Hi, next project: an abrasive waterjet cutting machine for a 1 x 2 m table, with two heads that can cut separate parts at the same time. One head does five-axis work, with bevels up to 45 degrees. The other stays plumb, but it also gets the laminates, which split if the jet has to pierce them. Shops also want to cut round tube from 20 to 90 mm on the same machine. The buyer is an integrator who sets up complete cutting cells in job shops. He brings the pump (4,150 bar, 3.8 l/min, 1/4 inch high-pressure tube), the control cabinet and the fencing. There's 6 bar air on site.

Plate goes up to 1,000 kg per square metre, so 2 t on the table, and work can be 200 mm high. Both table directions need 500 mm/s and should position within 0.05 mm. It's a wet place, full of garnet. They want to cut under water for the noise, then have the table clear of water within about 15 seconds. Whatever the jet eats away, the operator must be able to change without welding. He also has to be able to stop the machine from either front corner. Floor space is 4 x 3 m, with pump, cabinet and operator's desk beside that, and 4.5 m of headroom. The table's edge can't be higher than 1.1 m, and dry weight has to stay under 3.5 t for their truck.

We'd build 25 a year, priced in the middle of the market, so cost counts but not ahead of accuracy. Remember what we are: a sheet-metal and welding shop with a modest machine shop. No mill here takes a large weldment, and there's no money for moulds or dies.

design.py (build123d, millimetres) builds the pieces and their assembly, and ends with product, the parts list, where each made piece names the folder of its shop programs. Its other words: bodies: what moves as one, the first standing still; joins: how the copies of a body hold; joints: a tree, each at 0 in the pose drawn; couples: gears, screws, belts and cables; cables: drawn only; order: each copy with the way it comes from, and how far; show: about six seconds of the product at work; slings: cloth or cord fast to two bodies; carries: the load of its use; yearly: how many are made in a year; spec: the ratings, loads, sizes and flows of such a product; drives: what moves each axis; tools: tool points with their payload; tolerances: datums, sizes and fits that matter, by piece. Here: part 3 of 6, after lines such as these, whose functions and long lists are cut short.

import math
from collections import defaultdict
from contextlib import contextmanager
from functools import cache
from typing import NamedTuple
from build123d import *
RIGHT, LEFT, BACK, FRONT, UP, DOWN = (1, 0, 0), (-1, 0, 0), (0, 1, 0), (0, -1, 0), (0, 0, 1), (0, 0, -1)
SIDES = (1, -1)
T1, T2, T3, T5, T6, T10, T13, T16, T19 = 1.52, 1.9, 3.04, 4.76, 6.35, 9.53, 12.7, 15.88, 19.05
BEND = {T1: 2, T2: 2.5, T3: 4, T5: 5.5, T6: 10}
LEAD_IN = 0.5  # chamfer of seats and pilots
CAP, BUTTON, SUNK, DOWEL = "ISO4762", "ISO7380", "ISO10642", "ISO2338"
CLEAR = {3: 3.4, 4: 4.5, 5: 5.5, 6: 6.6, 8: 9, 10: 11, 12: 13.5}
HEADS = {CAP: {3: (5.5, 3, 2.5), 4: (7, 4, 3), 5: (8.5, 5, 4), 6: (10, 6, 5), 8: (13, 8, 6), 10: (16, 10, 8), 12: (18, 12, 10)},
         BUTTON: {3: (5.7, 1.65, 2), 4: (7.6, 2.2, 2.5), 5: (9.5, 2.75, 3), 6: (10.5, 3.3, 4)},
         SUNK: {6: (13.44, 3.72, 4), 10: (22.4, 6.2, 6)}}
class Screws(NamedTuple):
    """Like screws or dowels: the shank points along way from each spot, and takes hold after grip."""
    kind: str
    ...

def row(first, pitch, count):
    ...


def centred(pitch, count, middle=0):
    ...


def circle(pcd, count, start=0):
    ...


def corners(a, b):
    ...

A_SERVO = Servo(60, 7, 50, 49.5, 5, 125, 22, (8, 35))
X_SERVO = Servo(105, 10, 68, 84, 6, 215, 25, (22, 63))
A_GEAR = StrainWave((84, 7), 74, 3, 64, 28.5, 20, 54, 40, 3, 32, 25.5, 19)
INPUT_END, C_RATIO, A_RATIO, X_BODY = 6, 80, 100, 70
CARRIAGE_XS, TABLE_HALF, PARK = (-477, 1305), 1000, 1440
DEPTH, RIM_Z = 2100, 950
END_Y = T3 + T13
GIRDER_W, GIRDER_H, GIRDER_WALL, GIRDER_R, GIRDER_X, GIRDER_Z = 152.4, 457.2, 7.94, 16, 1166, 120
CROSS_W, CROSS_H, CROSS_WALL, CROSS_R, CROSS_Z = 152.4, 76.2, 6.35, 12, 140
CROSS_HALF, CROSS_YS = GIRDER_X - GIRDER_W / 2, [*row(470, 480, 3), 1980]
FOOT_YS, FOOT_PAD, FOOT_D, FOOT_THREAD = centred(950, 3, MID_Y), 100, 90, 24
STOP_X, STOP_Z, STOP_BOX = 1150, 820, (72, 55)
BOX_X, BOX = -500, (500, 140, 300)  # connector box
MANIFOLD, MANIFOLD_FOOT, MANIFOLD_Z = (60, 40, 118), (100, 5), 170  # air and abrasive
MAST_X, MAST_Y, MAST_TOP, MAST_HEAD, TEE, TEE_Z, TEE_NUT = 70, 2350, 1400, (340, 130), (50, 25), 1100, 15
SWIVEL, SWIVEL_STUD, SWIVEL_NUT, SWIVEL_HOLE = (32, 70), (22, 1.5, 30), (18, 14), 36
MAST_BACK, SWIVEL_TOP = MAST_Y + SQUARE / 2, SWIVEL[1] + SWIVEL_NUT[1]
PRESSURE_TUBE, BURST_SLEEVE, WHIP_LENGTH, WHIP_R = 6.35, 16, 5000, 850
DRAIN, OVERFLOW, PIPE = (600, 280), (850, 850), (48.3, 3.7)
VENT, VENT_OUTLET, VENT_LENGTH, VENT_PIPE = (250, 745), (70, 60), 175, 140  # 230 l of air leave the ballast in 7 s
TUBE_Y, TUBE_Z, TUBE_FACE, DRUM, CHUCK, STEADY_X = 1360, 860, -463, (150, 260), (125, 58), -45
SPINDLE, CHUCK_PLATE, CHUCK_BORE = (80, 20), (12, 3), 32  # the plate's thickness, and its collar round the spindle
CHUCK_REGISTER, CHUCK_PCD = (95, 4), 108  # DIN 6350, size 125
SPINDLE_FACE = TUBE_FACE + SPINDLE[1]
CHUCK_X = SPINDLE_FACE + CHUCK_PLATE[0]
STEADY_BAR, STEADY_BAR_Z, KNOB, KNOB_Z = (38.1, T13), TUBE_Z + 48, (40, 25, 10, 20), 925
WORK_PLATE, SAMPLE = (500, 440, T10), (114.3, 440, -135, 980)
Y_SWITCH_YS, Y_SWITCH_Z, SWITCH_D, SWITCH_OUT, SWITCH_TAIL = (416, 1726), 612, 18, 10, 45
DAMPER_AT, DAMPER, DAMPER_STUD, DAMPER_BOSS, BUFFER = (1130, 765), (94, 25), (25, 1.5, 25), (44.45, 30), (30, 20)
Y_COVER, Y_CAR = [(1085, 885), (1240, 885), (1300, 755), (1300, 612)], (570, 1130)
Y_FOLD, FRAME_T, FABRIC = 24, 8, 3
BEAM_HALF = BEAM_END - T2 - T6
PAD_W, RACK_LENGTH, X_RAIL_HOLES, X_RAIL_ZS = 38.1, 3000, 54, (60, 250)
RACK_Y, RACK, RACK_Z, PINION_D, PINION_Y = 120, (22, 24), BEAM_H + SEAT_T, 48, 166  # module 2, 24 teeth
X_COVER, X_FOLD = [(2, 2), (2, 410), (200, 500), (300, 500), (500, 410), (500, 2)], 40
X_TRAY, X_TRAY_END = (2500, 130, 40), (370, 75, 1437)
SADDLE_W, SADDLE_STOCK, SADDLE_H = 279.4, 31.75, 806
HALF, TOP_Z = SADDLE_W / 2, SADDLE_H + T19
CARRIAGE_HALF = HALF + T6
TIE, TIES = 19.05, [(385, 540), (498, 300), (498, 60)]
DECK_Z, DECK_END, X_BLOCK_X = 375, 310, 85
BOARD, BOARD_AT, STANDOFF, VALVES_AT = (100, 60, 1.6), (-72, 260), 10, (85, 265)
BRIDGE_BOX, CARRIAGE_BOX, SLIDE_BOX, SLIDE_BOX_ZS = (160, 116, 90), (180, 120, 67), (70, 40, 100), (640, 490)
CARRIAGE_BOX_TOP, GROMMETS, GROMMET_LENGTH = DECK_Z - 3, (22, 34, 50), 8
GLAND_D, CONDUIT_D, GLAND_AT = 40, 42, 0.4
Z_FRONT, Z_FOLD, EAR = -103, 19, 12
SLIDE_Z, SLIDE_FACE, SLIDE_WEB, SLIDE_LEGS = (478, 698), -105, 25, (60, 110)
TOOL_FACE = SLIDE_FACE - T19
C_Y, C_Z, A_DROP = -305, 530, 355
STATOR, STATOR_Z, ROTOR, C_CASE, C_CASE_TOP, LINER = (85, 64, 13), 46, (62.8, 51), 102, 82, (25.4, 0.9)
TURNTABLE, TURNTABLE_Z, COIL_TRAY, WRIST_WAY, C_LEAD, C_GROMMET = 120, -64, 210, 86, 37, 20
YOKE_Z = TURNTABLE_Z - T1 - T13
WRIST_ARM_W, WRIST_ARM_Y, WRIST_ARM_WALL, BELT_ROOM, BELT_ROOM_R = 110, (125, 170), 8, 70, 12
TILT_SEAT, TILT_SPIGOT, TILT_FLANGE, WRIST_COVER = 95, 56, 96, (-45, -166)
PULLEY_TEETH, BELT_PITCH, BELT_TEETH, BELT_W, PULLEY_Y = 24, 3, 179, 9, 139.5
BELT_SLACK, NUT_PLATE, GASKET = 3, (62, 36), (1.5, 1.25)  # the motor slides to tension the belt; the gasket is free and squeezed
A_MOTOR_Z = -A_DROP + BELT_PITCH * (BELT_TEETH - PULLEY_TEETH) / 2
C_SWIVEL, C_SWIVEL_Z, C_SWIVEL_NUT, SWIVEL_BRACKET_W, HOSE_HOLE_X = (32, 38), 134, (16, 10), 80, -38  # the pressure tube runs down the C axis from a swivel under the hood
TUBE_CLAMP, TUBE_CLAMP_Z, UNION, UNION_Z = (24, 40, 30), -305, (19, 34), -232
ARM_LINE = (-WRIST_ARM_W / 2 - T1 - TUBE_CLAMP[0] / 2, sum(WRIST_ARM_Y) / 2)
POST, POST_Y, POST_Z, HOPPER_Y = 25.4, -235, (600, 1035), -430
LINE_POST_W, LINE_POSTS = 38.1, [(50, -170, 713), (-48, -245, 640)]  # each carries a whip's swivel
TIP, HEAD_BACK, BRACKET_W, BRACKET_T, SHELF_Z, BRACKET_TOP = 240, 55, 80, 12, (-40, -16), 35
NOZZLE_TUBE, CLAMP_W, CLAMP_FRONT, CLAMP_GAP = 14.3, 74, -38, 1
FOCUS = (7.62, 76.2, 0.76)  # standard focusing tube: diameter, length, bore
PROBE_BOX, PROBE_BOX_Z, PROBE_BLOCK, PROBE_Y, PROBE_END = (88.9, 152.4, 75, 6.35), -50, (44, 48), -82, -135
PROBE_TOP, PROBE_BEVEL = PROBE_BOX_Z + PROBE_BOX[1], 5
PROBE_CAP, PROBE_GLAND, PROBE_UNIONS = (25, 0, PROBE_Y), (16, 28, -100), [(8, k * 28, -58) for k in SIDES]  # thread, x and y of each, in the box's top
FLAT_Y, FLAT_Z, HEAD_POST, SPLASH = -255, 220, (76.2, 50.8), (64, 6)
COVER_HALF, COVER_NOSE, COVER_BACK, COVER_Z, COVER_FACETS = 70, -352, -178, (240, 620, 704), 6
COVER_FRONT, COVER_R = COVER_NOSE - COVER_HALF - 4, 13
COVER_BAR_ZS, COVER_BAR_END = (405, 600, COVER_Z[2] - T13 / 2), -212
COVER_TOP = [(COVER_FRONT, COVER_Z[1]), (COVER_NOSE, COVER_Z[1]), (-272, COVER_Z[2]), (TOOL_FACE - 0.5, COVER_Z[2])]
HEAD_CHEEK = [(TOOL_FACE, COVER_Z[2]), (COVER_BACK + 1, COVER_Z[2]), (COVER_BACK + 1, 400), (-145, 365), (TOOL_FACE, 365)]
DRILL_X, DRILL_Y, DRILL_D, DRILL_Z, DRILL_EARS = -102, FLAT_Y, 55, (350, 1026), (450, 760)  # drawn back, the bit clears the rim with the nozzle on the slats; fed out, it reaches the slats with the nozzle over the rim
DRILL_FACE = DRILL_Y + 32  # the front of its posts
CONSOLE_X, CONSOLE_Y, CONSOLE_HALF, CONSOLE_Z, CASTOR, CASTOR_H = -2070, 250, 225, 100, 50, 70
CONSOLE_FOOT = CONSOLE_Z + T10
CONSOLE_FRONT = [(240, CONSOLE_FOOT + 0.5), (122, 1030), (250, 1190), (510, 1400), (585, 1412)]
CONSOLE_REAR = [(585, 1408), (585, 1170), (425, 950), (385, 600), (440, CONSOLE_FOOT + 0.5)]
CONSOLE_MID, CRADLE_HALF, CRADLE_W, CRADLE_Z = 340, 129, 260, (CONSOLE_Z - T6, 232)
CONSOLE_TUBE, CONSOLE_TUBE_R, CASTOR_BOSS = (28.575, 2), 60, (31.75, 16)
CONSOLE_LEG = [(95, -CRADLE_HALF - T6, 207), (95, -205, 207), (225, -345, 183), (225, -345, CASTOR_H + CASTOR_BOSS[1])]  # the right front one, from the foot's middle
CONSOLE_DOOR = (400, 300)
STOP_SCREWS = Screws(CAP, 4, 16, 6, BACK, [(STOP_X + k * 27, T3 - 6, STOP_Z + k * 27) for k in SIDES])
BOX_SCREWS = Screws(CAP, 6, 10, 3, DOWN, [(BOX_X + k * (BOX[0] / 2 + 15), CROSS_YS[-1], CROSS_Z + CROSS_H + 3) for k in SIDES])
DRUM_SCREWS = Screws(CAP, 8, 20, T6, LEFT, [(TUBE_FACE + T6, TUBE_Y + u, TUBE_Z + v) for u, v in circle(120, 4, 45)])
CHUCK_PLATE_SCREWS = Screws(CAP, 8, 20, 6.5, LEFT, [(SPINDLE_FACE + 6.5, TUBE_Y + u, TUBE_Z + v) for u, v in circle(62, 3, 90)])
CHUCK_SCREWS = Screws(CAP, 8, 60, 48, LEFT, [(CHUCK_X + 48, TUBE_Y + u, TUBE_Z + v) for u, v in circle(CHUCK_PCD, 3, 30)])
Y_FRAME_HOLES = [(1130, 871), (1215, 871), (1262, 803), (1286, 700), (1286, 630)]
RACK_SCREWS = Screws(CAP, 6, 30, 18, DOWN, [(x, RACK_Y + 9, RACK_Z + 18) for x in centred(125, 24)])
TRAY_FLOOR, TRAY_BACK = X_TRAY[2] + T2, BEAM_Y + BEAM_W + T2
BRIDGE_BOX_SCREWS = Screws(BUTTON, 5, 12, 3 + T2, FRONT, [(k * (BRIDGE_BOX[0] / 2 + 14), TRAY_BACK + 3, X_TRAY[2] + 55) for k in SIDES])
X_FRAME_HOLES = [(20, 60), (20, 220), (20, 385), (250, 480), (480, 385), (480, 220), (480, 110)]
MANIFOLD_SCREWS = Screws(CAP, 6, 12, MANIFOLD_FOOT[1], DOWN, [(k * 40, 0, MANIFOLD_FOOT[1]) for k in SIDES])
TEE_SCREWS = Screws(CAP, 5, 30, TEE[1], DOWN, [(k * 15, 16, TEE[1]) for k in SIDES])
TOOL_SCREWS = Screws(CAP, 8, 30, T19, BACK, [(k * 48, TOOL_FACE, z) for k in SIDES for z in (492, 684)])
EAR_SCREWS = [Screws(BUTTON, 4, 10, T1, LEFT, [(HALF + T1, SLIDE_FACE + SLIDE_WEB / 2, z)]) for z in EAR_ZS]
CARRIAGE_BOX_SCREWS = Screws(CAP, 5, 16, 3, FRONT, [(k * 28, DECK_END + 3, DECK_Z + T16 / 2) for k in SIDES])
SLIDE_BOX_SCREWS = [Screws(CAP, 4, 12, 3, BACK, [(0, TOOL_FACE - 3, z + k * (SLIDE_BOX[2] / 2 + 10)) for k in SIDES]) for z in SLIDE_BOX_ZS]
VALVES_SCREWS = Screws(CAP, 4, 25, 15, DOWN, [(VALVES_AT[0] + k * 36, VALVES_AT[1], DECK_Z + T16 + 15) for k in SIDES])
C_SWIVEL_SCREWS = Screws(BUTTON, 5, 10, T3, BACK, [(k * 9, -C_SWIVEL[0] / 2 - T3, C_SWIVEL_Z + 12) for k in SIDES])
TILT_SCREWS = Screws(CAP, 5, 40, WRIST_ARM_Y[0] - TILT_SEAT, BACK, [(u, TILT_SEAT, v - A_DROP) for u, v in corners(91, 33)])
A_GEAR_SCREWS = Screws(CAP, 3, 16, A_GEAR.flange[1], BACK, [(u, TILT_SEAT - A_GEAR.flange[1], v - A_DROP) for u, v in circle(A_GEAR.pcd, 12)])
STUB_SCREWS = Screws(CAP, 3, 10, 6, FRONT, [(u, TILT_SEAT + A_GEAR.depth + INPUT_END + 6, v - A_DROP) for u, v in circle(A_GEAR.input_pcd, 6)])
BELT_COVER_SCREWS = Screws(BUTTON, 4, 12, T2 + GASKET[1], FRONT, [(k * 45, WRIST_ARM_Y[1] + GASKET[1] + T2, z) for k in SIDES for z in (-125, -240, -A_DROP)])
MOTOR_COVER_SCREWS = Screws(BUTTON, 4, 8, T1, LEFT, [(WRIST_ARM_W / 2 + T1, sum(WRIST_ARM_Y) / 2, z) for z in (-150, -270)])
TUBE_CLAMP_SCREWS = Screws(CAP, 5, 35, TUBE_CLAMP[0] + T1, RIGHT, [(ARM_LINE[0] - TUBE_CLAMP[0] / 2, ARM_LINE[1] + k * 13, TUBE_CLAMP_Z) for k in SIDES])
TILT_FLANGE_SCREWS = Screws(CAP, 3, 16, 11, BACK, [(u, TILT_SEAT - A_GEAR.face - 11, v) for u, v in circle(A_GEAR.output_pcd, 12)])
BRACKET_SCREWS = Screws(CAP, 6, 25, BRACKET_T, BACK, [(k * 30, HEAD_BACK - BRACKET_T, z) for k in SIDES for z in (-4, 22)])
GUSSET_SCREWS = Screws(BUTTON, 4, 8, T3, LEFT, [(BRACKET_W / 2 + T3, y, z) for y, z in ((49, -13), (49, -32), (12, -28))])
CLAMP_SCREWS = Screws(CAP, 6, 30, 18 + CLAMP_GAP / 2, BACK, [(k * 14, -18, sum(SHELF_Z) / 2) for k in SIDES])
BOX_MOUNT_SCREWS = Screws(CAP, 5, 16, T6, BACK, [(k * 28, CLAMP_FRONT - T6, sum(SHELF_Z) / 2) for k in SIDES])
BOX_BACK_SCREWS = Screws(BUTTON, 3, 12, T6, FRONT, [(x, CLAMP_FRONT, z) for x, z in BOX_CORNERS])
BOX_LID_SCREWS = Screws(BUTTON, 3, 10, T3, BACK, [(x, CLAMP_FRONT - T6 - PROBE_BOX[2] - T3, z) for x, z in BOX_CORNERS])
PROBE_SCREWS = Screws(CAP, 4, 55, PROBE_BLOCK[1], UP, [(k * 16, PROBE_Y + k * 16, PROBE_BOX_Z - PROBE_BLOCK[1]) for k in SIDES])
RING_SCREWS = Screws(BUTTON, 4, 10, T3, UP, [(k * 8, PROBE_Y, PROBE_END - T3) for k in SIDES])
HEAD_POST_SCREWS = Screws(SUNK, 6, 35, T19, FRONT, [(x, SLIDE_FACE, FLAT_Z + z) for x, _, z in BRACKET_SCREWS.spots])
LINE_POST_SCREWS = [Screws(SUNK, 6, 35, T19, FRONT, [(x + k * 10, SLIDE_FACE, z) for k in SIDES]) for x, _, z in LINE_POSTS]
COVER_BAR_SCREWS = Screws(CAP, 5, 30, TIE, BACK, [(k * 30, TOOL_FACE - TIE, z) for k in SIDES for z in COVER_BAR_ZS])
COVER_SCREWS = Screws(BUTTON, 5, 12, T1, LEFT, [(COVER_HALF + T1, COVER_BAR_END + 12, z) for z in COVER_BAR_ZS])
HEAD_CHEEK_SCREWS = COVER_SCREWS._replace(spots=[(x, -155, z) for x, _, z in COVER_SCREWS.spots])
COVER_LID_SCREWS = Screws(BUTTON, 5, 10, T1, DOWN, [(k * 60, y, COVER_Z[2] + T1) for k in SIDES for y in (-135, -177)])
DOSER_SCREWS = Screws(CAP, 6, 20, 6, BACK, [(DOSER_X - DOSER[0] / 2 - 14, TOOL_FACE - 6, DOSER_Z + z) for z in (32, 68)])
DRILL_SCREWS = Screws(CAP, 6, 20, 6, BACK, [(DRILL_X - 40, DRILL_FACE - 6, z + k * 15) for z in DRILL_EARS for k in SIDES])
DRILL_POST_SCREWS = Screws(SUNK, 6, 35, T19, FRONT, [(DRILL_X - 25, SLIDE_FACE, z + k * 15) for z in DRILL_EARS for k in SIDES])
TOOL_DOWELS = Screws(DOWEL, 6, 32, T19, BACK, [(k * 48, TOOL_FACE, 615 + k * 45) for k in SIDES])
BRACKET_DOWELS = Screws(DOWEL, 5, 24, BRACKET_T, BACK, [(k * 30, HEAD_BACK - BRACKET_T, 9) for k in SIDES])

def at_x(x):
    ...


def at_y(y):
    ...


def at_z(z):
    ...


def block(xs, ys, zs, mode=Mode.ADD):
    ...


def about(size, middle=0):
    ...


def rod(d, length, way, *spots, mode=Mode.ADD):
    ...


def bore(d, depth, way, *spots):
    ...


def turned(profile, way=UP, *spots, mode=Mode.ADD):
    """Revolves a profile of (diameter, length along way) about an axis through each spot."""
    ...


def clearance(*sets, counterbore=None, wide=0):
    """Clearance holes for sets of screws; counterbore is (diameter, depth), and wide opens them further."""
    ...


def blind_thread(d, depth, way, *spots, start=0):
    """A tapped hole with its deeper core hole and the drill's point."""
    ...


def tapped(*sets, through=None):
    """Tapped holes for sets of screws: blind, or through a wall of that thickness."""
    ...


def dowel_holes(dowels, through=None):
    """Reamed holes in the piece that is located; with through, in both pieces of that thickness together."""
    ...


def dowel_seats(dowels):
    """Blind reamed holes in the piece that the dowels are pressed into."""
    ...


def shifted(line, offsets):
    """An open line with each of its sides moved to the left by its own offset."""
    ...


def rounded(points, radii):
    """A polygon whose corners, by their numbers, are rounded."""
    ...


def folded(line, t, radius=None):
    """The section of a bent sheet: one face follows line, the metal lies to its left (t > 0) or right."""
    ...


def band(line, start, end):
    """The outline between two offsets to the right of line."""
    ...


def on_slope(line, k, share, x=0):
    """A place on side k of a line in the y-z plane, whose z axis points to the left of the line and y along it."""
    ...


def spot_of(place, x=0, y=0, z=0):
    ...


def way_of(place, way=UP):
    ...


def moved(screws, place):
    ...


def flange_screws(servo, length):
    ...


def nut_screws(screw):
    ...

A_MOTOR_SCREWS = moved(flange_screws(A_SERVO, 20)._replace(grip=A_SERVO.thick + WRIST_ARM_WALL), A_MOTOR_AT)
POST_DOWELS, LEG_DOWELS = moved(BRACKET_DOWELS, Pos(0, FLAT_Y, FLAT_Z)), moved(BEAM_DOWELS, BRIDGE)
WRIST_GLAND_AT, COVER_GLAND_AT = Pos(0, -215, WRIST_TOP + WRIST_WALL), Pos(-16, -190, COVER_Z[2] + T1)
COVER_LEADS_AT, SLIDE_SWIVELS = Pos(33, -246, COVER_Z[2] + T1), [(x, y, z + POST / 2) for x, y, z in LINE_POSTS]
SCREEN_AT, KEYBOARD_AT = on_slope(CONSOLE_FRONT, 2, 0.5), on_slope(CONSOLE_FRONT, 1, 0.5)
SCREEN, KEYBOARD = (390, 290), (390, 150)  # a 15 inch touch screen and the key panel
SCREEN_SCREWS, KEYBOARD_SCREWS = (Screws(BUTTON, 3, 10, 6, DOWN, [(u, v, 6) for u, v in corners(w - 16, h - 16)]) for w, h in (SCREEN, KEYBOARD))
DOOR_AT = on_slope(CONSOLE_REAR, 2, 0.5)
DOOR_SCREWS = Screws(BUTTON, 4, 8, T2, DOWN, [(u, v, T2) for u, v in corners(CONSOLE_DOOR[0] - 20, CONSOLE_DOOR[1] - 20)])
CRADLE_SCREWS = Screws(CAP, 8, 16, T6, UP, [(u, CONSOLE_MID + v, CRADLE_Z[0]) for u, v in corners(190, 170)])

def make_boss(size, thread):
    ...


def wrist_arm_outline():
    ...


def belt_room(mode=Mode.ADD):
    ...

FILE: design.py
def make_nut_plate():
    with BuildPart() as plate:
        with BuildSketch(at_y(WRIST_ARM_Y[0] + WRIST_ARM_WALL)):
            with Locations((0, A_MOTOR_Z)):
                RectangleRounded(NUT_PLATE[0], NUT_PLATE[0], 6)
                Circle(NUT_PLATE[1] / 2, mode=Mode.SUBTRACT)
        extrude(amount=T6, dir=BACK)
        tapped(A_MOTOR_SCREWS, through=T6)
    return plate.part


def make_belt_gasket():
    with BuildPart() as gasket:
        with BuildSketch(at_y(WRIST_ARM_Y[1])):
            wrist_arm_outline()
            belt_room(Mode.SUBTRACT)
        extrude(amount=GASKET[0], dir=BACK)
        clearance(BELT_COVER_SCREWS)
    return gasket.part


def make_belt_cover():
    with BuildPart() as cover:
        with BuildSketch(at_y(WRIST_ARM_Y[1] + GASKET[1])):
            wrist_arm_outline()
        extrude(amount=T2, dir=BACK)
        clearance(BELT_COVER_SCREWS)
    return cover.part


def make_wrist_cover(with_front=True):
    """The right side and front of the wrist's cover; the left side is welded to it."""
    half, back = WRIST_ARM_W / 2, WRIST_ARM_Y[1]
    line = [(-half, WRIST_COVER[0]), (half, WRIST_COVER[0]), (half, back)] if with_front else [(-half, back), (-half, WRIST_COVER[0] - T1)]
    with BuildPart() as cover:
        with BuildSketch(at_z(YOKE_Z - 0.5)):
            add(folded(line, -T1))
        extrude(amount=A_DROP + YOKE_Z - 30, dir=DOWN)
        block(about(200), (-100, TILT_SEAT + 2), (-A_DROP, WRIST_COVER[1]), Mode.SUBTRACT)
        block(about(200), (0, WRIST_ARM_Y[0]), about(96, -A_DROP), Mode.SUBTRACT)  # room for the coil
        clearance(TUBE_CLAMP_SCREWS, *MOTOR_COVER_SCREWS.both())
    return cover.part


def make_wrist_side():
    return make_wrist_cover(with_front=False)


def make_tilt_housing():
    length, seat_d, spigot, c = WRIST_ARM_Y[0] - TILT_SEAT, A_GEAR.body, TILT_SPIGOT - 0.03, LEAD_IN
    with BuildPart() as housing:
        turned([(seat_d + 2 * c, 0), (WRIST_ARM_W - 2, 0), (WRIST_ARM_W, 1), (WRIST_ARM_W, length), (spigot, length), (spigot, length + 4 - c), (spigot - 2 * c, length + 4),
                (46, length + 4), (46, length - 1.2), (seat_d, length - 1.2), (seat_d, c)], BACK, (0, TILT_SEAT, -A_DROP))
        clearance(TILT_SCREWS)
        tapped(A_GEAR_SCREWS)
    return housing.part


def make_input_stub():
    pilot, shaft, c = A_GEAR.input + 0.03, A_SERVO.shaft[0], LEAD_IN
    with BuildPart() as stub:
        turned([(0, 0), (pilot, 0), (pilot, c - 3), (pilot + 2 * c, -3), (38, -3), (38, 6), (shaft, 6), (shaft, 31 - c), (shaft - 2 * c, 31), (0, 31)],
               BACK, (0, TILT_SEAT + A_GEAR.depth + INPUT_END, -A_DROP))
        clearance(STUB_SCREWS)
    return stub.part


def make_tilt_flange():
    face, pilot, c = TILT_SEAT - A_GEAR.face, A_GEAR.output + 0.03, LEAD_IN
    with BuildPart() as flange:
        turned([(48, HEAD_BACK), (TILT_FLANGE - 2, HEAD_BACK), (TILT_FLANGE, HEAD_BACK + 1), (TILT_FLANGE, face + 1.5), (pilot + 2 * c, face + 1.5), (pilot, face + 1.5 - c),
                (pilot, face), (28, face), (28, face - 11), (48, face - 11)], BACK)
        clearance(TILT_FLANGE_SCREWS)
        tapped(BRACKET_SCREWS)
        dowel_seats(BRACKET_DOWELS)
    return flange.part


# Cutting head
def make_head_bracket():
    with BuildPart() as bracket:
        block(about(BRACKET_W), (HEAD_BACK - BRACKET_T, HEAD_BACK), (SHELF_Z[0], BRACKET_TOP))
        block(about(BRACKET_W), (CLAMP_GAP / 2, HEAD_BACK), SHELF_Z)
        bore(NOZZLE_TUBE, 30, UP, (0, 0, SHELF_Z[0]))
        clearance(BRACKET_SCREWS)
        dowel_holes(BRACKET_DOWELS)
        tapped(CLAMP_SCREWS, *GUSSET_SCREWS.both())
    return bracket.part


def make_bracket_gusset():
    web, (low, high) = HEAD_BACK - BRACKET_T, SHELF_Z
    with BuildPart() as gusset:
        with BuildSketch(at_x(BRACKET_W / 2)):
            Polygon((HEAD_BACK - 0.5, low), (HEAD_BACK - 0.5, BRACKET_TOP), (web, BRACKET_TOP), (web, high + 20), (web - 20, high), (3, high), (3, low), align=None)
        extrude(amount=T3, dir=RIGHT)
        clearance(GUSSET_SCREWS)
    return gusset.part


def make_head_clamp():
    with BuildPart() as clamp:
        block(about(CLAMP_W), (CLAMP_FRONT, -CLAMP_GAP / 2), SHELF_Z)
        bore(NOZZLE_TUBE, 30, UP, (0, 0, SHELF_Z[0]))
        clearance(CLAMP_SCREWS, counterbore=(11, -CLAMP_FRONT - 18))
        tapped(BOX_MOUNT_SCREWS)
    return clamp.part


def make_probe_box():
    width, height, length, wall = PROBE_BOX
    with BuildPart() as box:
        with BuildSketch(at_y(CLAMP_FRONT - T6)):
            with Locations((0, PROBE_BOX_Z + height / 2)):
                Rectangle(width, height)
                Rectangle(width - 2 * wall, height - 2 * wall, mode=Mode.SUBTRACT)
        extrude(amount=length, dir=FRONT)
        chamfer(box.edges().filter_by(Axis.X).group_by(Axis.Z)[-1].sort_by(Axis.Y)[-1], PROBE_BEVEL)
        bore(24.5, wall, UP, (0, PROBE_Y, PROBE_BOX_Z))
        for d, x, y in (PROBE_CAP, PROBE_GLAND, *PROBE_UNIONS):  # M25 x 1.5, M16 x 1.5 and M8 x 1
            bore(d, wall, DOWN, (x, y, PROBE_TOP))
        tapped(PROBE_SCREWS, through=wall)
        tapped(BOX_BACK_SCREWS, BOX_LID_SCREWS)
    return box.part


def make_probe_back():
    with BuildPart() as plate:
        block(about(PROBE_BOX[0] + 5), (CLAMP_FRONT - T6, CLAMP_FRONT), (PROBE_BOX_Z, PROBE_TOP - PROBE_BEVEL))
        chamfer(plate.edges().filter_by(Axis.X).group_by(Axis.Z)[-1].sort_by(Axis.Y)[-1], PROBE_BEVEL)
        clearance(BOX_BACK_SCREWS, BOX_MOUNT_SCREWS)
    return plate.part


def make_probe_lid():
    with BuildPart() as plate:
        with BuildSketch(at_y(CLAMP_FRONT - T6 - PROBE_BOX[2])):
            with Locations((0, PROBE_BOX_Z + PROBE_BOX[1] / 2)):
                RectangleRounded(PROBE_BOX[0] + 5, PROBE_BOX[1], 3)
        extrude(amount=T3, dir=FRONT)
        clearance(BOX_LID_SCREWS)
    return plate.part


def make_ring_foot():
    low = -TIP + 33
    with BuildPart() as foot:
        with BuildSketch(at_x(0)):
            add(folded([(PROBE_Y - 10, PROBE_END), (-42, PROBE_END), (-42, low), (0, low)], -T3))
        extrude(amount=14, both=True)
        rod(34, T3, DOWN, (0, 0, low))
        bore(20, T3, DOWN, (0, 0, low))
        clearance(RING_SCREWS)
    return foot.part


def make_splash_disc():
    with BuildPart() as disc:
        rod(*SPLASH, DOWN, (0, 0, 0))
        bore(FOCUS[0] - 0.6, SPLASH[1], DOWN, (0, 0, 0))
    return disc.part


# Mounting of the flat head, on the right slide
HEAD_PLATE_Z, LASER_NOTCH = FLAT_Z - 20, (20, 10)  # the pointing laser sits in a notch, so that it passes over the tube axis
LASER_AT = (14, SLIDE_FACE - T19 / 2, HEAD_PLATE_Z + LASER_NOTCH[1])


def make_head_plate():
    low, narrow, shoulder = HEAD_PLATE_Z, HEAD_POST[0] / 2 + 4, HEAD_CHEEK[-1][1]
    with BuildPart() as plate:
        with BuildSketch(at_y(SLIDE_FACE)):
            Polygon((-narrow, low), (narrow, low), (narrow, shoulder - 25), (COVER_HALF, shoulder), (COVER_HALF, 800), (DRILL_X - 55, 800), (DRILL_X - 55, 340), (-narrow, 270), align=None)
            with Locations((LASER_AT[0], low)):
                Rectangle(*LASER_NOTCH, align=(Align.CENTER, Align.MIN), mode=Mode.SUBTRACT)
        extrude(amount=T19, dir=FRONT)
        clearance(TOOL_SCREWS, HEAD_POST_SCREWS, LINE_POST_SCREWS[1], DRILL_POST_SCREWS)
        dowel_holes(TOOL_DOWELS)
        tapped(COVER_BAR_SCREWS, DOSER_SCREWS, through=T19)
        tapped(SLIDE_BOX_SCREWS[1])
        blind_thread(8, 12, UP, LASER_AT)
    return plate.part


def make_head_post():
    with BuildPart() as post:
        block(about(HEAD_POST[0]), (FLAT_Y + HEAD_BACK, TOOL_FACE), about(HEAD_POST[1], FLAT_Z + 9))
        tapped(HEAD_POST_SCREWS, moved(BRACKET_SCREWS, Pos(0, FLAT_Y, FLAT_Z)))
        dowel_seats(POST_DOWELS)
    return post.part


def make_drill_post():  # it brings the drill level with the nozzle
    with BuildPart() as post:
        block((DRILL_X - 50, DRILL_X), (DRILL_FACE, TOOL_FACE), about(50, DRILL_EARS[0]))
        tapped(DRILL_POST_SCREWS, DRILL_SCREWS)
    return post.part


def make_swivel_post(k):
    x, y, z = LINE_POSTS[k]
    with BuildPart() as post:
        block(about(LINE_POST_W, x), (y - LINE_POST_W / 2, TOOL_FACE), about(POST, z))
        bore(SWIVEL_STUD[0], POST, DOWN, SLIDE_SWIVELS[k])  # M22 x 1.5
        tapped(LINE_POST_SCREWS[k])
    return post.part


def make_wrist_line_post():
    return make_swivel_post(0)


def make_line_post():
    return make_swivel_post(1)


def make_cover_bar():  # its prongs take the screws of cover and cheeks; the top one carries the lid
    zs = about(T13, COVER_BAR_ZS[-1])
    with BuildPart() as bar:
        block(about(2 * COVER_HALF), (COVER_BAR_END, TOOL_FACE), zs)
        block(about(2 * (COVER_HALF - TIE)), (COVER_BAR_END, TOOL_FACE - TIE), zs, Mode.SUBTRACT)
        clearance(COVER_BAR_SCREWS)
        tapped(*COVER_SCREWS.both(), *HEAD_CHEEK_SCREWS.both())
        tapped(COVER_LID_SCREWS, through=T13)
    return bar.part


def cover_line(back):
    """The inside of the cover, seen from above: two sides and a nose of equal facets."""
    step = 180 / (COVER_FACETS + 1)
    nose = circle(2 * COVER_HALF / math.cos(math.radians(step / 2)), 2 * (COVER_FACETS + 1), 180 + step / 2)[:COVER_FACETS + 1]
    return [(-COVER_HALF, back), *[(x, COVER_NOSE + y) for x, y in nose], (COVER_HALF, back)]


def make_head_cover():  # it comes off downward and forward, and leaves the lid with all its lines in place
    r = BEND[T1]
    with BuildPart() as cover:
        with BuildSketch(at_z(COVER_Z[0])):
            add(folded(cover_line(COVER_BACK), -T1, COVER_R))
        extrude(amount=COVER_Z[2] - COVER_Z[0], dir=UP)
        with BuildSketch(at_x(0)):
            add(rounded([*COVER_TOP, (COVER_TOP[-1][0], 0), (COVER_FRONT, 0)], {1: r + T1, 2: r}))
        extrude(amount=100, both=True, mode=Mode.INTERSECT)
        clearance(*COVER_SCREWS.both())
    return cover.part


def make_head_cheek():  # it closes the gap behind the cover, on each side
    with BuildPart() as cheek:
        with BuildSketch(at_x(COVER_HALF)):
            Polygon(*HEAD_CHEEK, align=None)
        extrude(amount=T1, dir=RIGHT)
        clearance(HEAD_CHEEK_SCREWS)
    return cheek.part


def make_head_cover_lid():
    half, slope = COVER_HALF + T1, on_slope(COVER_TOP, 1, 0.5)
    with BuildPart() as lid:
        with BuildSketch(at_x(0)):
            add(folded(COVER_TOP, T1))
        extrude(amount=half, both=True)
        with BuildSketch(at_z(COVER_Z[0])):
            Polygon(*shifted(cover_line(0), [-T1] * (COVER_FACETS + 2)), align=None)
        extrude(amount=COVER_Z[2], dir=UP, mode=Mode.INTERSECT)
        with BuildSketch(Plane(slope)):
            with GridLocations(26, 26, 4, 3):
                SlotOverall(18, 6, rotation=45)  # vents
        extrude(amount=T1, mode=Mode.SUBTRACT)
        bore(GLAND_D + 0.5, T1, DOWN, spot_of(COVER_GLAND_AT))
        bore(SWIVEL_HOLE, T1, UP, (*SLIDE_SWIVELS[1][:2], COVER_Z[2]))
        bore(GROMMETS[1], T1, DOWN, spot_of(COVER_LEADS_AT))
        clearance(COVER_LID_SCREWS)
    return lid.part


# Console
def make_console_cheek():
    low = CONSOLE_FOOT
    with BuildPart() as cheek:
        with BuildSketch(at_x(0)):
            with BuildLine():
                Line((222, low), (100, 1000))
                ThreePointArc((100, 1000), (252, 1268), (592, 1437))
                Line((592, 1437), (592, 1121))
                ThreePointArc((592, 1121), (438, 915), (400, 600))
                Polyline((400, 600), (455, low), (222, low))
            make_face()
        extrude(amount=T3)
    return cheek.part


def make_console_front():
    with BuildPart() as front:
        with BuildSketch(at_x(0)):
            add(folded(CONSOLE_FRONT, -T3))
        extrude(amount=CONSOLE_HALF, both=True)
        for place, (w, h), screws in ((SCREEN_AT, SCREEN, SCREEN_SCREWS), (KEYBOARD_AT, KEYBOARD, KEYBOARD_SCREWS)):
            with BuildSketch(Plane(place)):
                RectangleRounded(w - 36, h - 36, 4)
            extrude(amount=-T3, mode=Mode.SUBTRACT)
            tapped(moved(screws, place), through=T3)
    return front.part


CONSOLE_LEAD = on_slope(CONSOLE_REAR, 3, 0.6)


def make_console_rear():
    with BuildPart() as rear:
        with BuildSketch(at_x(0)):
            add(folded(CONSOLE_REAR, -T3))
        extrude(amount=CONSOLE_HALF, both=True)
        bore(GROMMETS[0], T3, way_of(CONSOLE_LEAD, DOWN), spot_of(CONSOLE_LEAD))
        with BuildSketch(Plane(DOOR_AT)):
            RectangleRounded(CONSOLE_DOOR[0] - 44, CONSOLE_DOOR[1] - 44, 10)
        extrude(amount=-T3, mode=Mode.SUBTRACT)
        tapped(moved(DOOR_SCREWS, DOOR_AT), through=T3)
    return rear.part


def make_console_door():
    with BuildPart() as door:
        with BuildSketch():
            RectangleRounded(*CONSOLE_DOOR, 8)
        extrude(amount=T2)
        clearance(DOOR_SCREWS)
    return door.part


def make_console_base():
    with BuildPart() as base:
        block(about(2 * (CONSOLE_HALF + 1.5)), (222, 455), (CONSOLE_Z, CONSOLE_FOOT))
        tapped(CRADLE_SCREWS, through=T10)
    return base.part


def make_console_cradle():  # its flanges carry the legs
    front, rear = about(2 * CRADLE_HALF, CONSOLE_MID)
    with BuildPart() as cradle:
        with BuildSketch(at_x(0)):
            add(folded([(front, CRADLE_Z[1]), (front, CONSOLE_Z), (rear, CONSOLE_Z), (rear, CRADLE_Z[1])], -T6))
        extrude(amount=CRADLE_W / 2, both=True)
        fillet(cradle.edges().filter_by(Axis.Y).group_by(Axis.Z)[-1], 25)
        clearance(CRADLE_SCREWS)
    return cradle.part


def console_leg_line(side):
    return [Vector(side * x, y, z) for x, y, z in CONSOLE_LEG]


def make_console_leg(side):
    (d, wall), points = CONSOLE_TUBE, console_leg_line(side)
    with BuildPart() as leg:
        with BuildLine() as path:
            FilletPolyline(*points, radius=CONSOLE_TUBE_R)
        with BuildSketch(Plane(points[0], z_dir=FRONT)):
            Circle(d / 2)
            Circle(d / 2 - wall, mode=Mode.SUBTRACT)
        sweep(path=path.wire())
    return leg.part


def make_right_console_leg():
    return make_console_leg(1)


def make_left_console_leg():
    return make_console_leg(-1)


def make_castor_boss():
    return make_boss(CASTOR_BOSS, 10)


# Bought parts and units, to their outside sizes
@cache
def make_screw(kind, d, length):
    head, height, key = HEADS[kind][d]
    shank = [(0, -length), (0.8 * d, -length), (d, 0.1 * d - length)]
    top = {CAP: [(d, 0), (head, 0), (head, 0.9 * height), (0.9 * head, height), (0, height)],
           BUTTON: [(d, 0), (head, 0), (head, 0.15 * height), (0.8 * head, 0.65 * height), (0.45 * head, height), (0, height)],
           SUNK: [(d, -height), (head, 0), (0, 0)]}[kind]
    with BuildPart() as screw:
        turned(shank + top)
        with BuildSketch(at_z(top[-1][1])):
            RegularPolygon(key / 2, 6, major_radius=False)
        extrude(amount=-0.55 * height, mode=Mode.SUBTRACT)
    return screw.part


def rail_section(guide, play=0.0):
    w, h, waist = guide.width / 2 + play, guide.height + play, guide.waist / 2 + play
    side = [(w, 0), (w, 0.3 * h), (waist, 0.45 * h), (waist, 0.6 * h), (w, 0.75 * h), (w, h)]
    Polygon(*side, *[(-y, z) for y, z in side[::-1]], align=None)


def make_rail(guide, length, count):
    with BuildPart() as rail:
        with BuildSketch(at_x(0)):
            rail_section(guide)
        extrude(amount=length / 2, both=True)
        grip = guide.height - guide.counterbore[1]
        clearance(Screws(CAP, guide.screw, 0, grip, DOWN, [(x, 0, grip) for x in centred(guide.pitch, count)]), counterbore=guide.counterbore)
    return rail.part


def block_threads(guide):
    return Screws(CAP, guide.screw, guide.depth, 0, DOWN, [(u, v, guide.top) for u, v in corners(*guide.holes)])


def make_guide_block(guide):
    with BuildPart() as runner:
        block(about(guide.block[0]), about(guide.block[1] - 2), (guide.gap, guide.top - 1))
        block(about(0.72 * guide.block[0]), about(guide.block[1]), (guide.gap, guide.top))
        with BuildSketch(at_x(0)):
            rail_section(guide, 0.1)
        extrude(amount=guide.block[0], both=True, mode=Mode.SUBTRACT)
        tapped(block_threads(guide), through=guide.depth)
    return runner.part


def make_ball_screw(screw):
    (end, end_length), journal, tail = screw.end, screw.journal_length, screw.length + screw.bearing[1] + 4
    with BuildPart() as shaft:
        turned([(0, -journal - end_length), (end - 1, -journal - end_length), (end, 0.5 - journal - end_length), (end, -journal), (screw.journal, -journal), (screw.journal, 0),
                (screw.d, 0), (screw.d, screw.length), (screw.journal, screw.length), (screw.journal, tail - 0.5), (screw.journal - 1, tail), (0, tail)])
    return shaft.part


def make_ball_nut(screw):
    flange, thick, flats = screw.flange
    with BuildPart() as nut:
        with BuildSketch(at_z(-thick)):
            Circle(flange / 2)
            Rectangle(flange, flats, mode=Mode.INTERSECT)
        extrude(amount=thick)
        rod(screw.nut[0] - 0.02, screw.nut[1] - thick, UP, (0, 0, 0))
        bore(screw.d + 0.1, screw.nut[1], UP, (0, 0, -thick))
        clearance(nut_screws(screw))
    return nut.part


def make_dowel(d, length):
    with BuildPart() as dowel:
        rod(d, length, UP, (0, 0, 0))
        chamfer(dowel.edges().filter_by(GeomType.CIRCLE), 0.1 * d)
    return dowel.part


def make_ring(outer, inner, width):
    with BuildPart() as ring:
        turned([(inner, LEAD_IN), (inner + 2 * LEAD_IN, 0), (outer, 0), (outer, width), (inner, width)])
    return ring.part


def raceway(screw, rows, gap=0.0):
    """The line between a bearing's rings; the inner one is drawn with its balls."""
    mean, width = (screw.bearing[0] + screw.journal) / 2 + gap, screw.bearing[1]
    rows = [[(mean - 3, z - 0.25 * width), (mean + 3, z - 0.1 * width), (mean + 3, z + 0.1 * width), (mean - 3, z + 0.25 * width)] for z in row(width / 2, width, rows)]
    return [(mean - 3, 0), *[p for points in rows for p in points], (mean - 3, len(rows) * width)]


def make_outer_ring(screw, rows):
    with BuildPart() as ring:
        turned([*raceway(screw, rows, 0.1), (screw.bearing[0], rows * screw.bearing[1]), (screw.bearing[0], 0)])
    return ring.part


def make_inner_ring(screw, rows):
    with BuildPart() as ring:
        turned([*raceway(screw, rows), (screw.journal, rows * screw.bearing[1]), (screw.journal, 0)])
    return ring.part


def make_lock_nut(screw):
    d, height = screw.lock_nut
    with BuildPart() as nut:
        turned([(screw.journal, 0), (d - 3, 0), (d, 1.5), (d, height), (screw.journal, height)])
        with PolarLocations(d / 2, 4):
            Box(3, 4, 3 * height, mode=Mode.SUBTRACT)
    return nut.part


def make_coupling(screw, servo):
    (d, length, _), screw_end, motor_end = screw.coupling, screw.end[0], servo.shaft[0]
    hub = 0.36 * length
    folds = [(d - 8 * (k % 2), z) for k, z in enumerate(row(hub, (length - 2 * hub) / 8, 9))]
    with BuildPart() as coupling:
        turned([(screw_end, 0), (d, 0), *folds, (d, length), (motor_end, length), (motor_end, length - hub), (d - 12, length - hub), (d - 12, hub), (screw_end, hub)])
    return coupling.part


def rotor_profile(servo, gap=0.0):
    """A motor's shaft and magnet core; of the gear motor, the output shaft and planet carrier."""
    (d, length), core = servo.shaft, 0.42 * servo.flange + 2 * gap
    front, rear = (-12, -28) if servo is X_SERVO else (-25, 20 - servo.length)
    return [(0, rear - 8 - gap), (d + gap, rear - 8 - gap), (d + gap, rear - gap), (core, rear - gap), (core, front + gap), (d + gap, front + gap),
            (d + gap, length - LEAD_IN), (d - 2 * LEAD_IN, length), (0, length)]


def make_servo_case(servo, body=None):
    body = body or servo.flange
    with BuildPart() as case:
        with BuildSketch():
            RectangleRounded(servo.flange, servo.flange, 4)
        extrude(amount=-servo.thick)
        with BuildSketch(at_z(-servo.thick)):
            Rectangle(body, body)
            chamfer(vertices(), 0.31 * body if body == servo.flange else 8)
        extrude(amount=servo.thick - servo.length)
        rod(servo.pilot - 0.02, 3, UP, (0, 0, 0))
        block(about(26), (body / 2, body / 2 + 18), (-servo.length + 4, -servo.length + 34))  # socket
        turned(rotor_profile(servo, 0.1), mode=Mode.SUBTRACT)
        clearance(flange_screws(servo, 0))
    return case.part


def make_servo_shaft(servo):
    with BuildPart() as shaft:
        turned(rotor_profile(servo))
    return shaft.part


def make_encoder_cap(servo, body=None):
    d = min(body or servo.flange, 90) - 4
    with BuildPart() as cap:
        turned([(0, -servo.length), (d, -servo.length), (d, 5 - servo.length - servo.cap), (d - 10, -servo.length - servo.cap), (0, -servo.length - servo.cap)])
    return cap.part


def make_rack():  # drawn to its pitch line
    with BuildPart() as rack:
        block(about(RACK_LENGTH), (RACK_Y, RACK_Y + RACK[0]), (RACK_Z, RACK_Z + RACK[1]))
        clearance(RACK_SCREWS, counterbore=(11, 6))
    return rack.part


def make_pinion():  # drawn to its pitch circle, with its shrink disc
    with BuildPart() as pinion:
        turned([(X_SERVO.shaft[0], 0), (PINION_D - 0.4, 0), (PINION_D - 0.4, 26), (32, 26), (32, 30), (50, 30), (50, 44), (X_SERVO.shaft[0], 44)])
    return pinion.part


def gear_threads(gear):
    return (Screws(CAP, gear.output_bolt, 6, 0, DOWN, [(u, v, gear.face) for u, v in circle(gear.output_pcd, 12)]),
            Screws(CAP, 3, 4.5, 0, UP, [(u, v, -gear.depth - INPUT_END) for u, v in circle(gear.input_pcd, 6)]))


def make_gear_housing(gear):
    (flange, thick), body, top = gear.flange, gear.body - 0.02, gear.face - 2
    with BuildPart() as housing:
        turned([(gear.input + 0.2, -gear.depth), (body, -gear.depth), (body, 0), (flange, 0), (flange, thick), (body, thick), (body, top),
                (gear.output + 0.2, top), (gear.output + 0.2, 4), (gear.input + 0.2, 4)])
        bore(CLEAR[gear.bolt], thick, UP, *[(u, v, 0) for u, v in circle(gear.pcd, 12)])
    return housing.part


def make_gear_output(gear):
    with BuildPart() as output:
        turned([(gear.bore + 5.2, 4.1), (gear.output, 4.1), (gear.output, gear.face), (gear.bore + 5.2, gear.face)])
        tapped(gear_threads(gear)[0], through=6)
    return output.part


def make_gear_input(gear):
    end = -gear.depth - INPUT_END
    with BuildPart() as shaft:
        turned([(gear.bore, end), (gear.input, end), (gear.input, 4), (gear.bore + 5, 4), (gear.bore + 5, gear.face - 0.5), (gear.bore, gear.face - 0.5)])
        tapped(gear_threads(gear)[1], through=4.5)
    return shaft.part


def make_c_stator():
    outer, inner, stack = STATOR
    with BuildPart() as stator:
        turned([(inner, -5), (outer - 4, -5), (outer - 4, 0), (outer, 0), (outer, stack), (outer - 4, stack), (outer - 4, stack + 5), (inner, stack + 5)])
    return stator.part


def make_c_encoder_head():
    with BuildPart() as head:
        add(make_ring(STATOR[0], 46, 8))
        bore(8, 8, UP, (0, C_LEAD, 0))
    return head.part


PULLEY_D = PULLEY_TEETH * BELT_PITCH / math.pi - 0.76  # over the teeth of a 3M pulley


def make_pulley():
    d = A_SERVO.shaft[0]
    with BuildPart() as pulley:
        turned([(d, 0), (16, 0), (16, 7.5), (26, 7.5), (26, 8.7), (PULLEY_D, 8.7), (PULLEY_D, 19), (26, 19), (26, 20.2), (d, 20.2)])
        with Locations((0, 0, 13.85)):
            with PolarLocations(PULLEY_D / 2 - 0.3, PULLEY_TEETH):
                Cylinder(0.95, 10.3, mode=Mode.SUBTRACT)
    return pulley.part


def make_belt():
    with BuildPart() as belt:
        with BuildSketch():
            SlotCenterToCenter(A_MOTOR_Z + A_DROP, PULLEY_D + 2.4)
            SlotCenterToCenter(A_MOTOR_Z + A_DROP, PULLEY_D, mode=Mode.SUBTRACT)
        extrude(amount=BELT_W / 2, both=True)
    return belt.part


# A pleat opens to twice its depth less 8 and shuts to 3; the counts cover the whole strokes
X_PLEATS, Y_PLEATS, Z_PLEATS = (38, 36, 38), 35, (18, 14)
Y_GAPS = [(END_Y, Y_CAR[0]), (Y_CAR[1], DEPTH - END_Y)]
X_GAPS = [(-BEAM_HALF, CARRIAGE_XS[0] - CARRIAGE_HALF), (CARRIAGE_XS[0] + CARRIAGE_HALF, CARRIAGE_XS[1] - CARRIAGE_HALF), (CARRIAGE_XS[1] + CARRIAGE_HALF, BEAM_HALF)]
Z_GAPS, Z_COVER = [(0, SLIDE_Z[0]), (SLIDE_Z[1], SADDLE_H)], [(HALF, -4), (HALF, Z_FRONT), (-HALF, Z_FRONT), (-HALF, -4)]

Y_FRAME_THREADS = Screws(CAP, 5, FRAME_T, 0, BACK, [(x, -FRAME_T / 2, z) for x, z in Y_FRAME_HOLES])
X_FRAME_THREADS = Screws(CAP, 5, FRAME_T, 0, RIGHT, [(-FRAME_T / 2, y, z) for y, z in X_FRAME_HOLES])


def make_bellows(line, phases, fold, count, plane, length):
    """Pleats along the plane's normal; sides of unlike phase fold against each other at their corner."""
    sections = []
    for k in range(2 * count + 1):
        inset = [fold * ((k + phase) % 2) for phase in phases]
        sections.append(plane.offset(length * k / (2 * count)) * Wire.make_polygon(band(line, inset, [o + FABRIC for o in inset])))
    with BuildPart() as bellows:
        add(Solid.make_loft(sections, ruled=True))
    return bellows.part


def make_y_bellows(k):
    start, end = Y_GAPS[k]
    return make_bellows(Y_COVER, (0, 1, 1), Y_FOLD, Y_PLEATS, at_y(end - FRAME_T), end - start - 2 * FRAME_T)


def make_x_bellows(k):
    start, end = X_GAPS[k]
    line = [(X_COVER[0][0], 0), *X_COVER[1:-1], (X_COVER[-1][0], 0)]  # each pleat has a stiffener, and glides on the way's floor
    return make_bellows(line, (0, 1, 1, 1, 0), X_FOLD, X_PLEATS[k], at_x(start + FRAME_T), end - start - 2 * FRAME_T)


def make_z_bellows(k):
    low, high = Z_GAPS[k]
    return make_bellows(Z_COVER, (0, 1, 0), Z_FOLD, Z_PLEATS[k], at_z(low + T1), high - low - 2 * T1)


def make_way_frame(line, fold, plane, screws):
    with BuildPart() as frame:
        with BuildSketch(plane):
            Polygon(*band(line, [0] * (len(line) - 1), [fold + FABRIC] * (len(line) - 1)), align=None)
        extrude(amount=FRAME_T / 2, both=True)
        tapped(screws, through=FRAME_T)
    return frame.part


def make_z_frame():
    with BuildPart() as frame:
        with BuildSketch():
            Polygon(*band(Z_COVER, [0] * 3, [Z_FOLD + FABRIC] * 3), align=None)
        extrude(amount=T1, dir=UP)
        for side in SIDES:
            block((side * HALF, side * (HALF + T1)), (Z_FRONT, Z_FRONT + 21), (-EAR, T1))
        clearance(*EAR_SCREWS[0].both())
    return frame.part


def make_stud_part(profile, thread, length):
    """A round part that stands on z = 0 and is screwed in by a stud."""
    with BuildPart() as part:
        turned([(0, -length), (thread, -length), (thread, 0), *profile, (0, profile[-1][1])])
    return part.part


def make_buffer():
    return make_stud_part([(BUFFER[0], 0), BUFFER], 8, 12)


def make_limit_switch():
    return make_stud_part([(27, 0), (27, 4), (SWITCH_D, 4), (SWITCH_D, SWITCH_OUT)], SWITCH_D, SWITCH_TAIL)


def make_damper():
    (length, stroke), d = DAMPER, DAMPER_STUD[0]
    return make_stud_part([(34, 0), (34, 8), (d, 8), (d, length), (8, length), (8, length + stroke - 8), (22, length + stroke - 8), (22, length + stroke)], d, DAMPER_STUD[2])


def make_level_switch():  # flat, so that the heads pass it
    return make_stud_part([(30, 0), (30, 14), (26, 18)], 12, 10)


def make_swivel():
    (d, height), (nut, _) = SWIVEL, SWIVEL_NUT
    return make_stud_part([(d, 0), (d, height), (nut, height), (nut, SWIVEL_TOP)], SWIVEL_STUD[0], SWIVEL_STUD[2])


def make_c_swivel():  # water enters at the side, and leaves by the spindle below
    (side, height), (nut, length) = C_SWIVEL, C_SWIVEL_NUT
    with BuildPart() as swivel:
        block(about(side), about(side), (C_SWIVEL_Z, C_SWIVEL_Z + height))
        chamfer(swivel.edges().group_by(Axis.Z)[-1], 3)
        rod(nut, length, DOWN, (0, 0, C_SWIVEL_Z))
        rod(nut, length, RIGHT, (side / 2, 0, C_SWIVEL_Z + height / 2))
        tapped(C_SWIVEL_SCREWS, through=9)
    return swivel.part


def make_felt_pinion():  # drawn to its pitch circle
    return make_stud_part([(14, 0), (14, 26), (PINION_D - 0.4, 26), (PINION_D - 0.4, 50)], 8, 12)


def make_hexagon_fitting(thread, flats, height, neck=None, way=0):
    """A fitting that is screwed into a wall: its hexagon, the round neck above that, and the bore."""
    with BuildPart() as fitting:
        with BuildSketch():
            RegularPolygon(flats / 2, 6, major_radius=False)
        extrude(amount=height)
        rod(thread, 6, DOWN, (0, 0, 0))
        if neck:
            rod(*neck, UP, (0, 0, height))
            bore(way, 6 + height + neck[1], UP, (0, 0, -6))
    return fitting.part


def make_tube_clamp():
    x, y = ARM_LINE
    with BuildPart() as clamp:
        block(*[about(size, middle) for size, middle in zip(TUBE_CLAMP, (x, y, TUBE_CLAMP_Z))])
        fillet(clamp.edges().filter_by(Axis.X), 5)
        bore(PRESSURE_TUBE + 0.05, TUBE_CLAMP[2], UP, (x, y, TUBE_CLAMP_Z - TUBE_CLAMP[2] / 2))
        clearance(TUBE_CLAMP_SCREWS)
    return clamp.part


def make_pressure_union():  # with a gland nut at each end
    flats, length = UNION
    with BuildPart() as union:
        for size, start, end in ((flats, 0, length / 2), (16, length / 2 + 4, length / 2 + 12)):
            for side in SIDES:
                with BuildSketch(at_z(side * start)):
                    RegularPolygon(size / 2, 6, major_radius=False, rotation=30)
                extrude(amount=side * (end - start))
        rod(14, length + 8, UP, (0, 0, -length / 2 - 4))
        bore(PRESSURE_TUBE + 0.05, length + 24, UP, (0, 0, -length / 2 - 12))
    return union.part


def make_hose_elbow():
    with BuildPart() as elbow:
        add(make_stud_part([(20, 0), (20, 8), (15, 8), (15, 32)], 12, 10))
        rod(14, 28, FRONT, (0, 0, 23))
        bore(6, 35, UP, (0, 0, -10))
        bore(6, 28, FRONT, (0, 0, 23))
    return elbow.part


def make_tube_gland():
    with BuildPart() as gland:
        add(make_stud_part([(18, 0), (18, 18)], 12, 10))
        bore(6.4, 28, UP, (0, 0, -10))
    return gland.part


def make_work_lamp():
    return make_stud_part([(30, 0), (44, 8), (44, 30)], 12, 10)


def make_pointing_laser():
    return make_stud_part([(16, 0), (16, 45), (10, 50)], 8, 10)


def make_star_knob():
    d, height, thread, length = KNOB
    with BuildPart() as knob:
        add(make_stud_part([(18, 0), (18, height / 2), (d, height / 2), (d, height - 3), (d - 6, height)], thread, length))
        bore(10, height, UP, *[(u, v, 0) for u, v in circle(d + 4, 7)])
    return knob.part


def make_steady_roller():
    return make_stud_part([(16, 0), (16, 2), (35, 2), (35, 20)], 8, 10)


def make_levelling_foot():
    under = GIRDER_Z - T19
    with BuildPart() as foot:
        turned([(0, 0), (FOOT_D, 0), (FOOT_D, 8), (40, 22), (FOOT_THREAD, 26), (FOOT_THREAD, under + 60), (0, under + 60)])
        with BuildSketch(at_z(under)):
            RegularPolygon(18, 6, major_radius=False)  # lock nut
        extrude(amount=-18)
    return foot.part


def make_castor():
    axle, trail = CASTOR_H - CASTOR / 2, 20
    with BuildPart() as castor:
        add(make_stud_part([(40, 0), (40, 14)], 10, 12))
        for side in SIDES:
            with BuildSketch(at_x(side * 12)):
                Polygon((-13, 12), (13, 12), (trail + 9, axle + 8), (trail - 7, axle + 8), align=None)
            extrude(amount=2, dir=(side, 0, 0))
        rod(CASTOR, 20, RIGHT, (-10, trail, axle))
        rod(8, 26, RIGHT, (-13, trail, axle))
    return castor.part


def make_standoff():
    with BuildPart() as standoff:
        with BuildSketch():
            RegularPolygon(2.75, 6, major_radius=False)
        extrude(amount=STANDOFF)
        rod(3, 6, DOWN, (0, 0, 0))
        bore(3, 6, DOWN, (0, 0, STANDOFF))
    return standoff.part


def make_conduit_gland():
    with BuildPart() as gland:
        turned([(32, -12), (GLAND_D, -12), (GLAND_D, 0), (54, 0), (54, 8), (50, 8), (50, 32), (CONDUIT_D + 1, 32), (CONDUIT_D + 1, 4), (32, 4)])
    return gland.part


def make_gland_nut():
    with BuildPart() as nut:
        with BuildSketch():
            RegularPolygon(24, 6, major_radius=False)
            Circle(GLAND_D / 2, mode=Mode.SUBTRACT)
        extrude(amount=-6)
    return nut.part


def make_stop_box():
    size, depth = STOP_BOX
    with BuildPart() as box:
        with BuildSketch(at_y(T3)):
            with Locations((STOP_X, STOP_Z)):
                RectangleRounded(size, size, 6)
        extrude(amount=depth, dir=FRONT)
        clearance(STOP_SCREWS, STOP_SCREWS._replace(spots=[(2 * STOP_X - x, y, z) for x, y, z in STOP_SCREWS.spots]), counterbore=(8, depth))
    return box.part


MUSHROOM = [(28, 0), (28, 18), (40, 20), (40, 30), (30, 35), (0, 36)]
CONSOLE_STOP_AT, STOP_STEM = (35 - KEYBOARD[0] / 2, 0, 6), [(0, -25), (26, -25), (26, -6), (22, -6), (22, 0)]  # with its ring nut and contacts


def make_stop_button():
    with BuildPart() as button:
        turned([(0, 0), *MUSHROOM], FRONT, (STOP_X, T3 - STOP_BOX[1], STOP_Z))
    return button.part


def make_console_stop():
    with BuildPart() as button:
        turned([*STOP_STEM, *MUSHROOM], UP, CONSOLE_STOP_AT)
    return button.part


def make_gun():
    with BuildPart() as gun:
        turned([(0, -200), (12, -200), (12, -130), (20, -127), (20, -95), (12, -92), (12, -42), (24, -38), (24, 0), (32, 0), (32, 22), (0, 22)])
        rod(10, 55, (0, -1, 1), (0, 0, 14))
    return gun.part


def make_manifold():
    (w, d, h), (span, thick) = MANIFOLD, MANIFOLD_FOOT
    with BuildPart() as manifold:
        block(about(w), about(d), (0, h))
        block(about(span), about(d), (0, thick))
        clearance(MANIFOLD_SCREWS)
    return manifold.part


def make_weld_nut(d, flats, height):
    with BuildPart() as nut:
        with BuildSketch():
            RegularPolygon(flats / 2, 6, major_radius=False)
            Circle(d / 2, mode=Mode.SUBTRACT)
        extrude(amount=height)
    return nut.part


def make_connector_box():
    (w, d, h), z = BOX, CROSS_Z + CROSS_H
    with BuildPart() as box:
        block(about(w, BOX_X), about(d, CROSS_YS[-1]), (z, z + h))
        block(about(w + 60, BOX_X), about(60, CROSS_YS[-1]), (z, z + 3))
        for x in centred(110, 4, BOX_X):  # sockets for the cabinet's cables
            block(about(90, x), (CROSS_YS[-1] + d / 2, CROSS_YS[-1] + d / 2 + 28), about(44, z + 100))
        clearance(BOX_SCREWS)
    return box.part


def make_terminal_box(size, middle, ears, screws):
    with BuildPart() as box:
        block(*[about(s, m) for s, m in zip(size, middle)])
        fillet(box.edges().filter_by(Axis((0, 0, 0), screws.way)), 5)
        block(*ears)
        clearance(screws)
    return box.part


def make_bridge_box():
    w, d, h = BRIDGE_BOX
    return make_terminal_box(BRIDGE_BOX, (0, TRAY_BACK + 3 + d / 2, TRAY_FLOOR + h / 2), (about(w + 48), (TRAY_BACK, TRAY_BACK + 3), about(36, X_TRAY[2] + 55)), BRIDGE_BOX_SCREWS)


def make_carriage_box():
    _, d, h = CARRIAGE_BOX
    return make_terminal_box(CARRIAGE_BOX, (0, DECK_END + d / 2, CARRIAGE_BOX_TOP - h / 2), (about(100), (DECK_END, DECK_END + 3), (DECK_Z - 20, DECK_Z + T16)), CARRIAGE_BOX_SCREWS)


def make_slide_box():
    (_, d, h), z = SLIDE_BOX, SLIDE_BOX_ZS[0]
    return make_terminal_box(SLIDE_BOX, (0, TOOL_FACE - d / 2, z), (about(20), (TOOL_FACE - 3, TOOL_FACE), about(h + 34, z)), SLIDE_BOX_SCREWS[0])


def make_earth_lug():
    with BuildPart() as lug:
        rod(10, 1, UP, (0, 0, 0))
        block(about(5), (0, 20), (0, 1))
        rod(5, 10, BACK, (0, 10, 3))
        bore(5.3, 1, UP, (0, 0, 0))
    return lug.part


def make_grommet(hole, length=GROMMET_LENGTH, barb=2):
    tip = [(hole + barb, 1.5 - length)] * (barb > 0)
    with BuildPart() as grommet:
        turned([(hole - 5, 2.5), (hole + 4, 2.5), (hole + 6, 0), (hole + 0.5, 0), (hole + 0.5, 1.5 - length), *tip, (hole - 1, -length), (hole - 5, -length)])
    return grommet.part


def make_ball_valve(pipe, length):
    (d, wall), middle = pipe, length / 2
    body, lever = 1.5 * d, 0.75 * d + 18
    with BuildPart() as valve:
        turned([(d - 2 * wall, 0), (d, 0), (d, middle - 28), (body, middle - 23), (body, middle + 23), (d, middle + 28), (d, length), (d - 2 * wall, length)])
        rod(14, 24, BACK, (0, lever - 22, middle))
        block((-10, 110), (lever, lever + 4), about(22, middle))
    return valve.part


def make_vent_valve():
    (along, height), inside = VENT_OUTLET, PIPE[0] - 2 * PIPE[1]
    with BuildPart() as valve:
        turned([(0, 0), (PIPE[0], 0), (PIPE[0], 35), (64, 40), (64, 100), (50, 100), (50, 115), (80, 115), (80, VENT_LENGTH), (0, VENT_LENGTH)])
        rod(PIPE[0], height, BACK, (0, 0, along))
        bore(inside, along + 25, UP, (0, 0, 0))
        bore(inside - 1, height, BACK, (0, 0, along))
    return valve.part


def make_valve_island():
    z = DECK_Z + T16
    with BuildPart() as island:
        block(about(84, VALVES_AT[0]), about(50, VALVES_AT[1]), (z, z + 15))
        for x in centred(14, 4, VALVES_AT[0]):
            block(about(12, x), about(60, VALVES_AT[1]), (z + 15, z + 48))
        clearance(VALVES_SCREWS)
    return island.part


def make_pressure_tee():  # the pump's line comes to its lower port
    size, thick = TEE
    with BuildPart() as tee:
        block(about(size), about(size), (0, thick))
        for x, y, _ in (RIGHT, LEFT, FRONT):
            rod(16, TEE_NUT, (x, y, 0), (x * size / 2, y * size / 2, thick / 2))
        clearance(TEE_SCREWS)
    return tee.part


def make_tube_drum():
    d, length = DRUM
    with BuildPart() as drum:
        turned([(80.2, 0), (d, 0), (d, 70), (d - 14, 70), (d - 14, length - 10), (d - 34, length), (0, length), (0, 60), (80.2, 60)], LEFT, (TUBE_FACE, TUBE_Y, TUBE_Z))
        tapped(DRUM_SCREWS, through=16)
    return drum.part


def make_tube_spindle():
    with BuildPart() as spindle:
        rod(SPINDLE[0], 79.9, LEFT, (SPINDLE_FACE, TUBE_Y, TUBE_Z))
        tapped(CHUCK_PLATE_SCREWS, through=15)
    return spindle.part


def make_chuck():
    (d, length), (register, depth), x = CHUCK, CHUCK_REGISTER, CHUCK_X
    with BuildPart() as chuck:
        turned([(CHUCK_BORE, depth), (register, depth), (register, 0), (d, 0), (d, length - 2), (d - 4, length), (CHUCK_BORE, length)], RIGHT, (x, TUBE_Y, TUBE_Z))
        with Locations(Plane((x + length, TUBE_Y, TUBE_Z), x_dir=UP, z_dir=RIGHT)):
            with PolarLocations(42, 3):
                Box(40, 16, 44)
        clearance(CHUCK_SCREWS, counterbore=(14, 10))
    return chuck.part


def make_work_plate():
    with BuildPart() as plate:
        Box(*WORK_PLATE, align=(Align.CENTER, Align.CENTER, Align.MIN))
    return plate.part
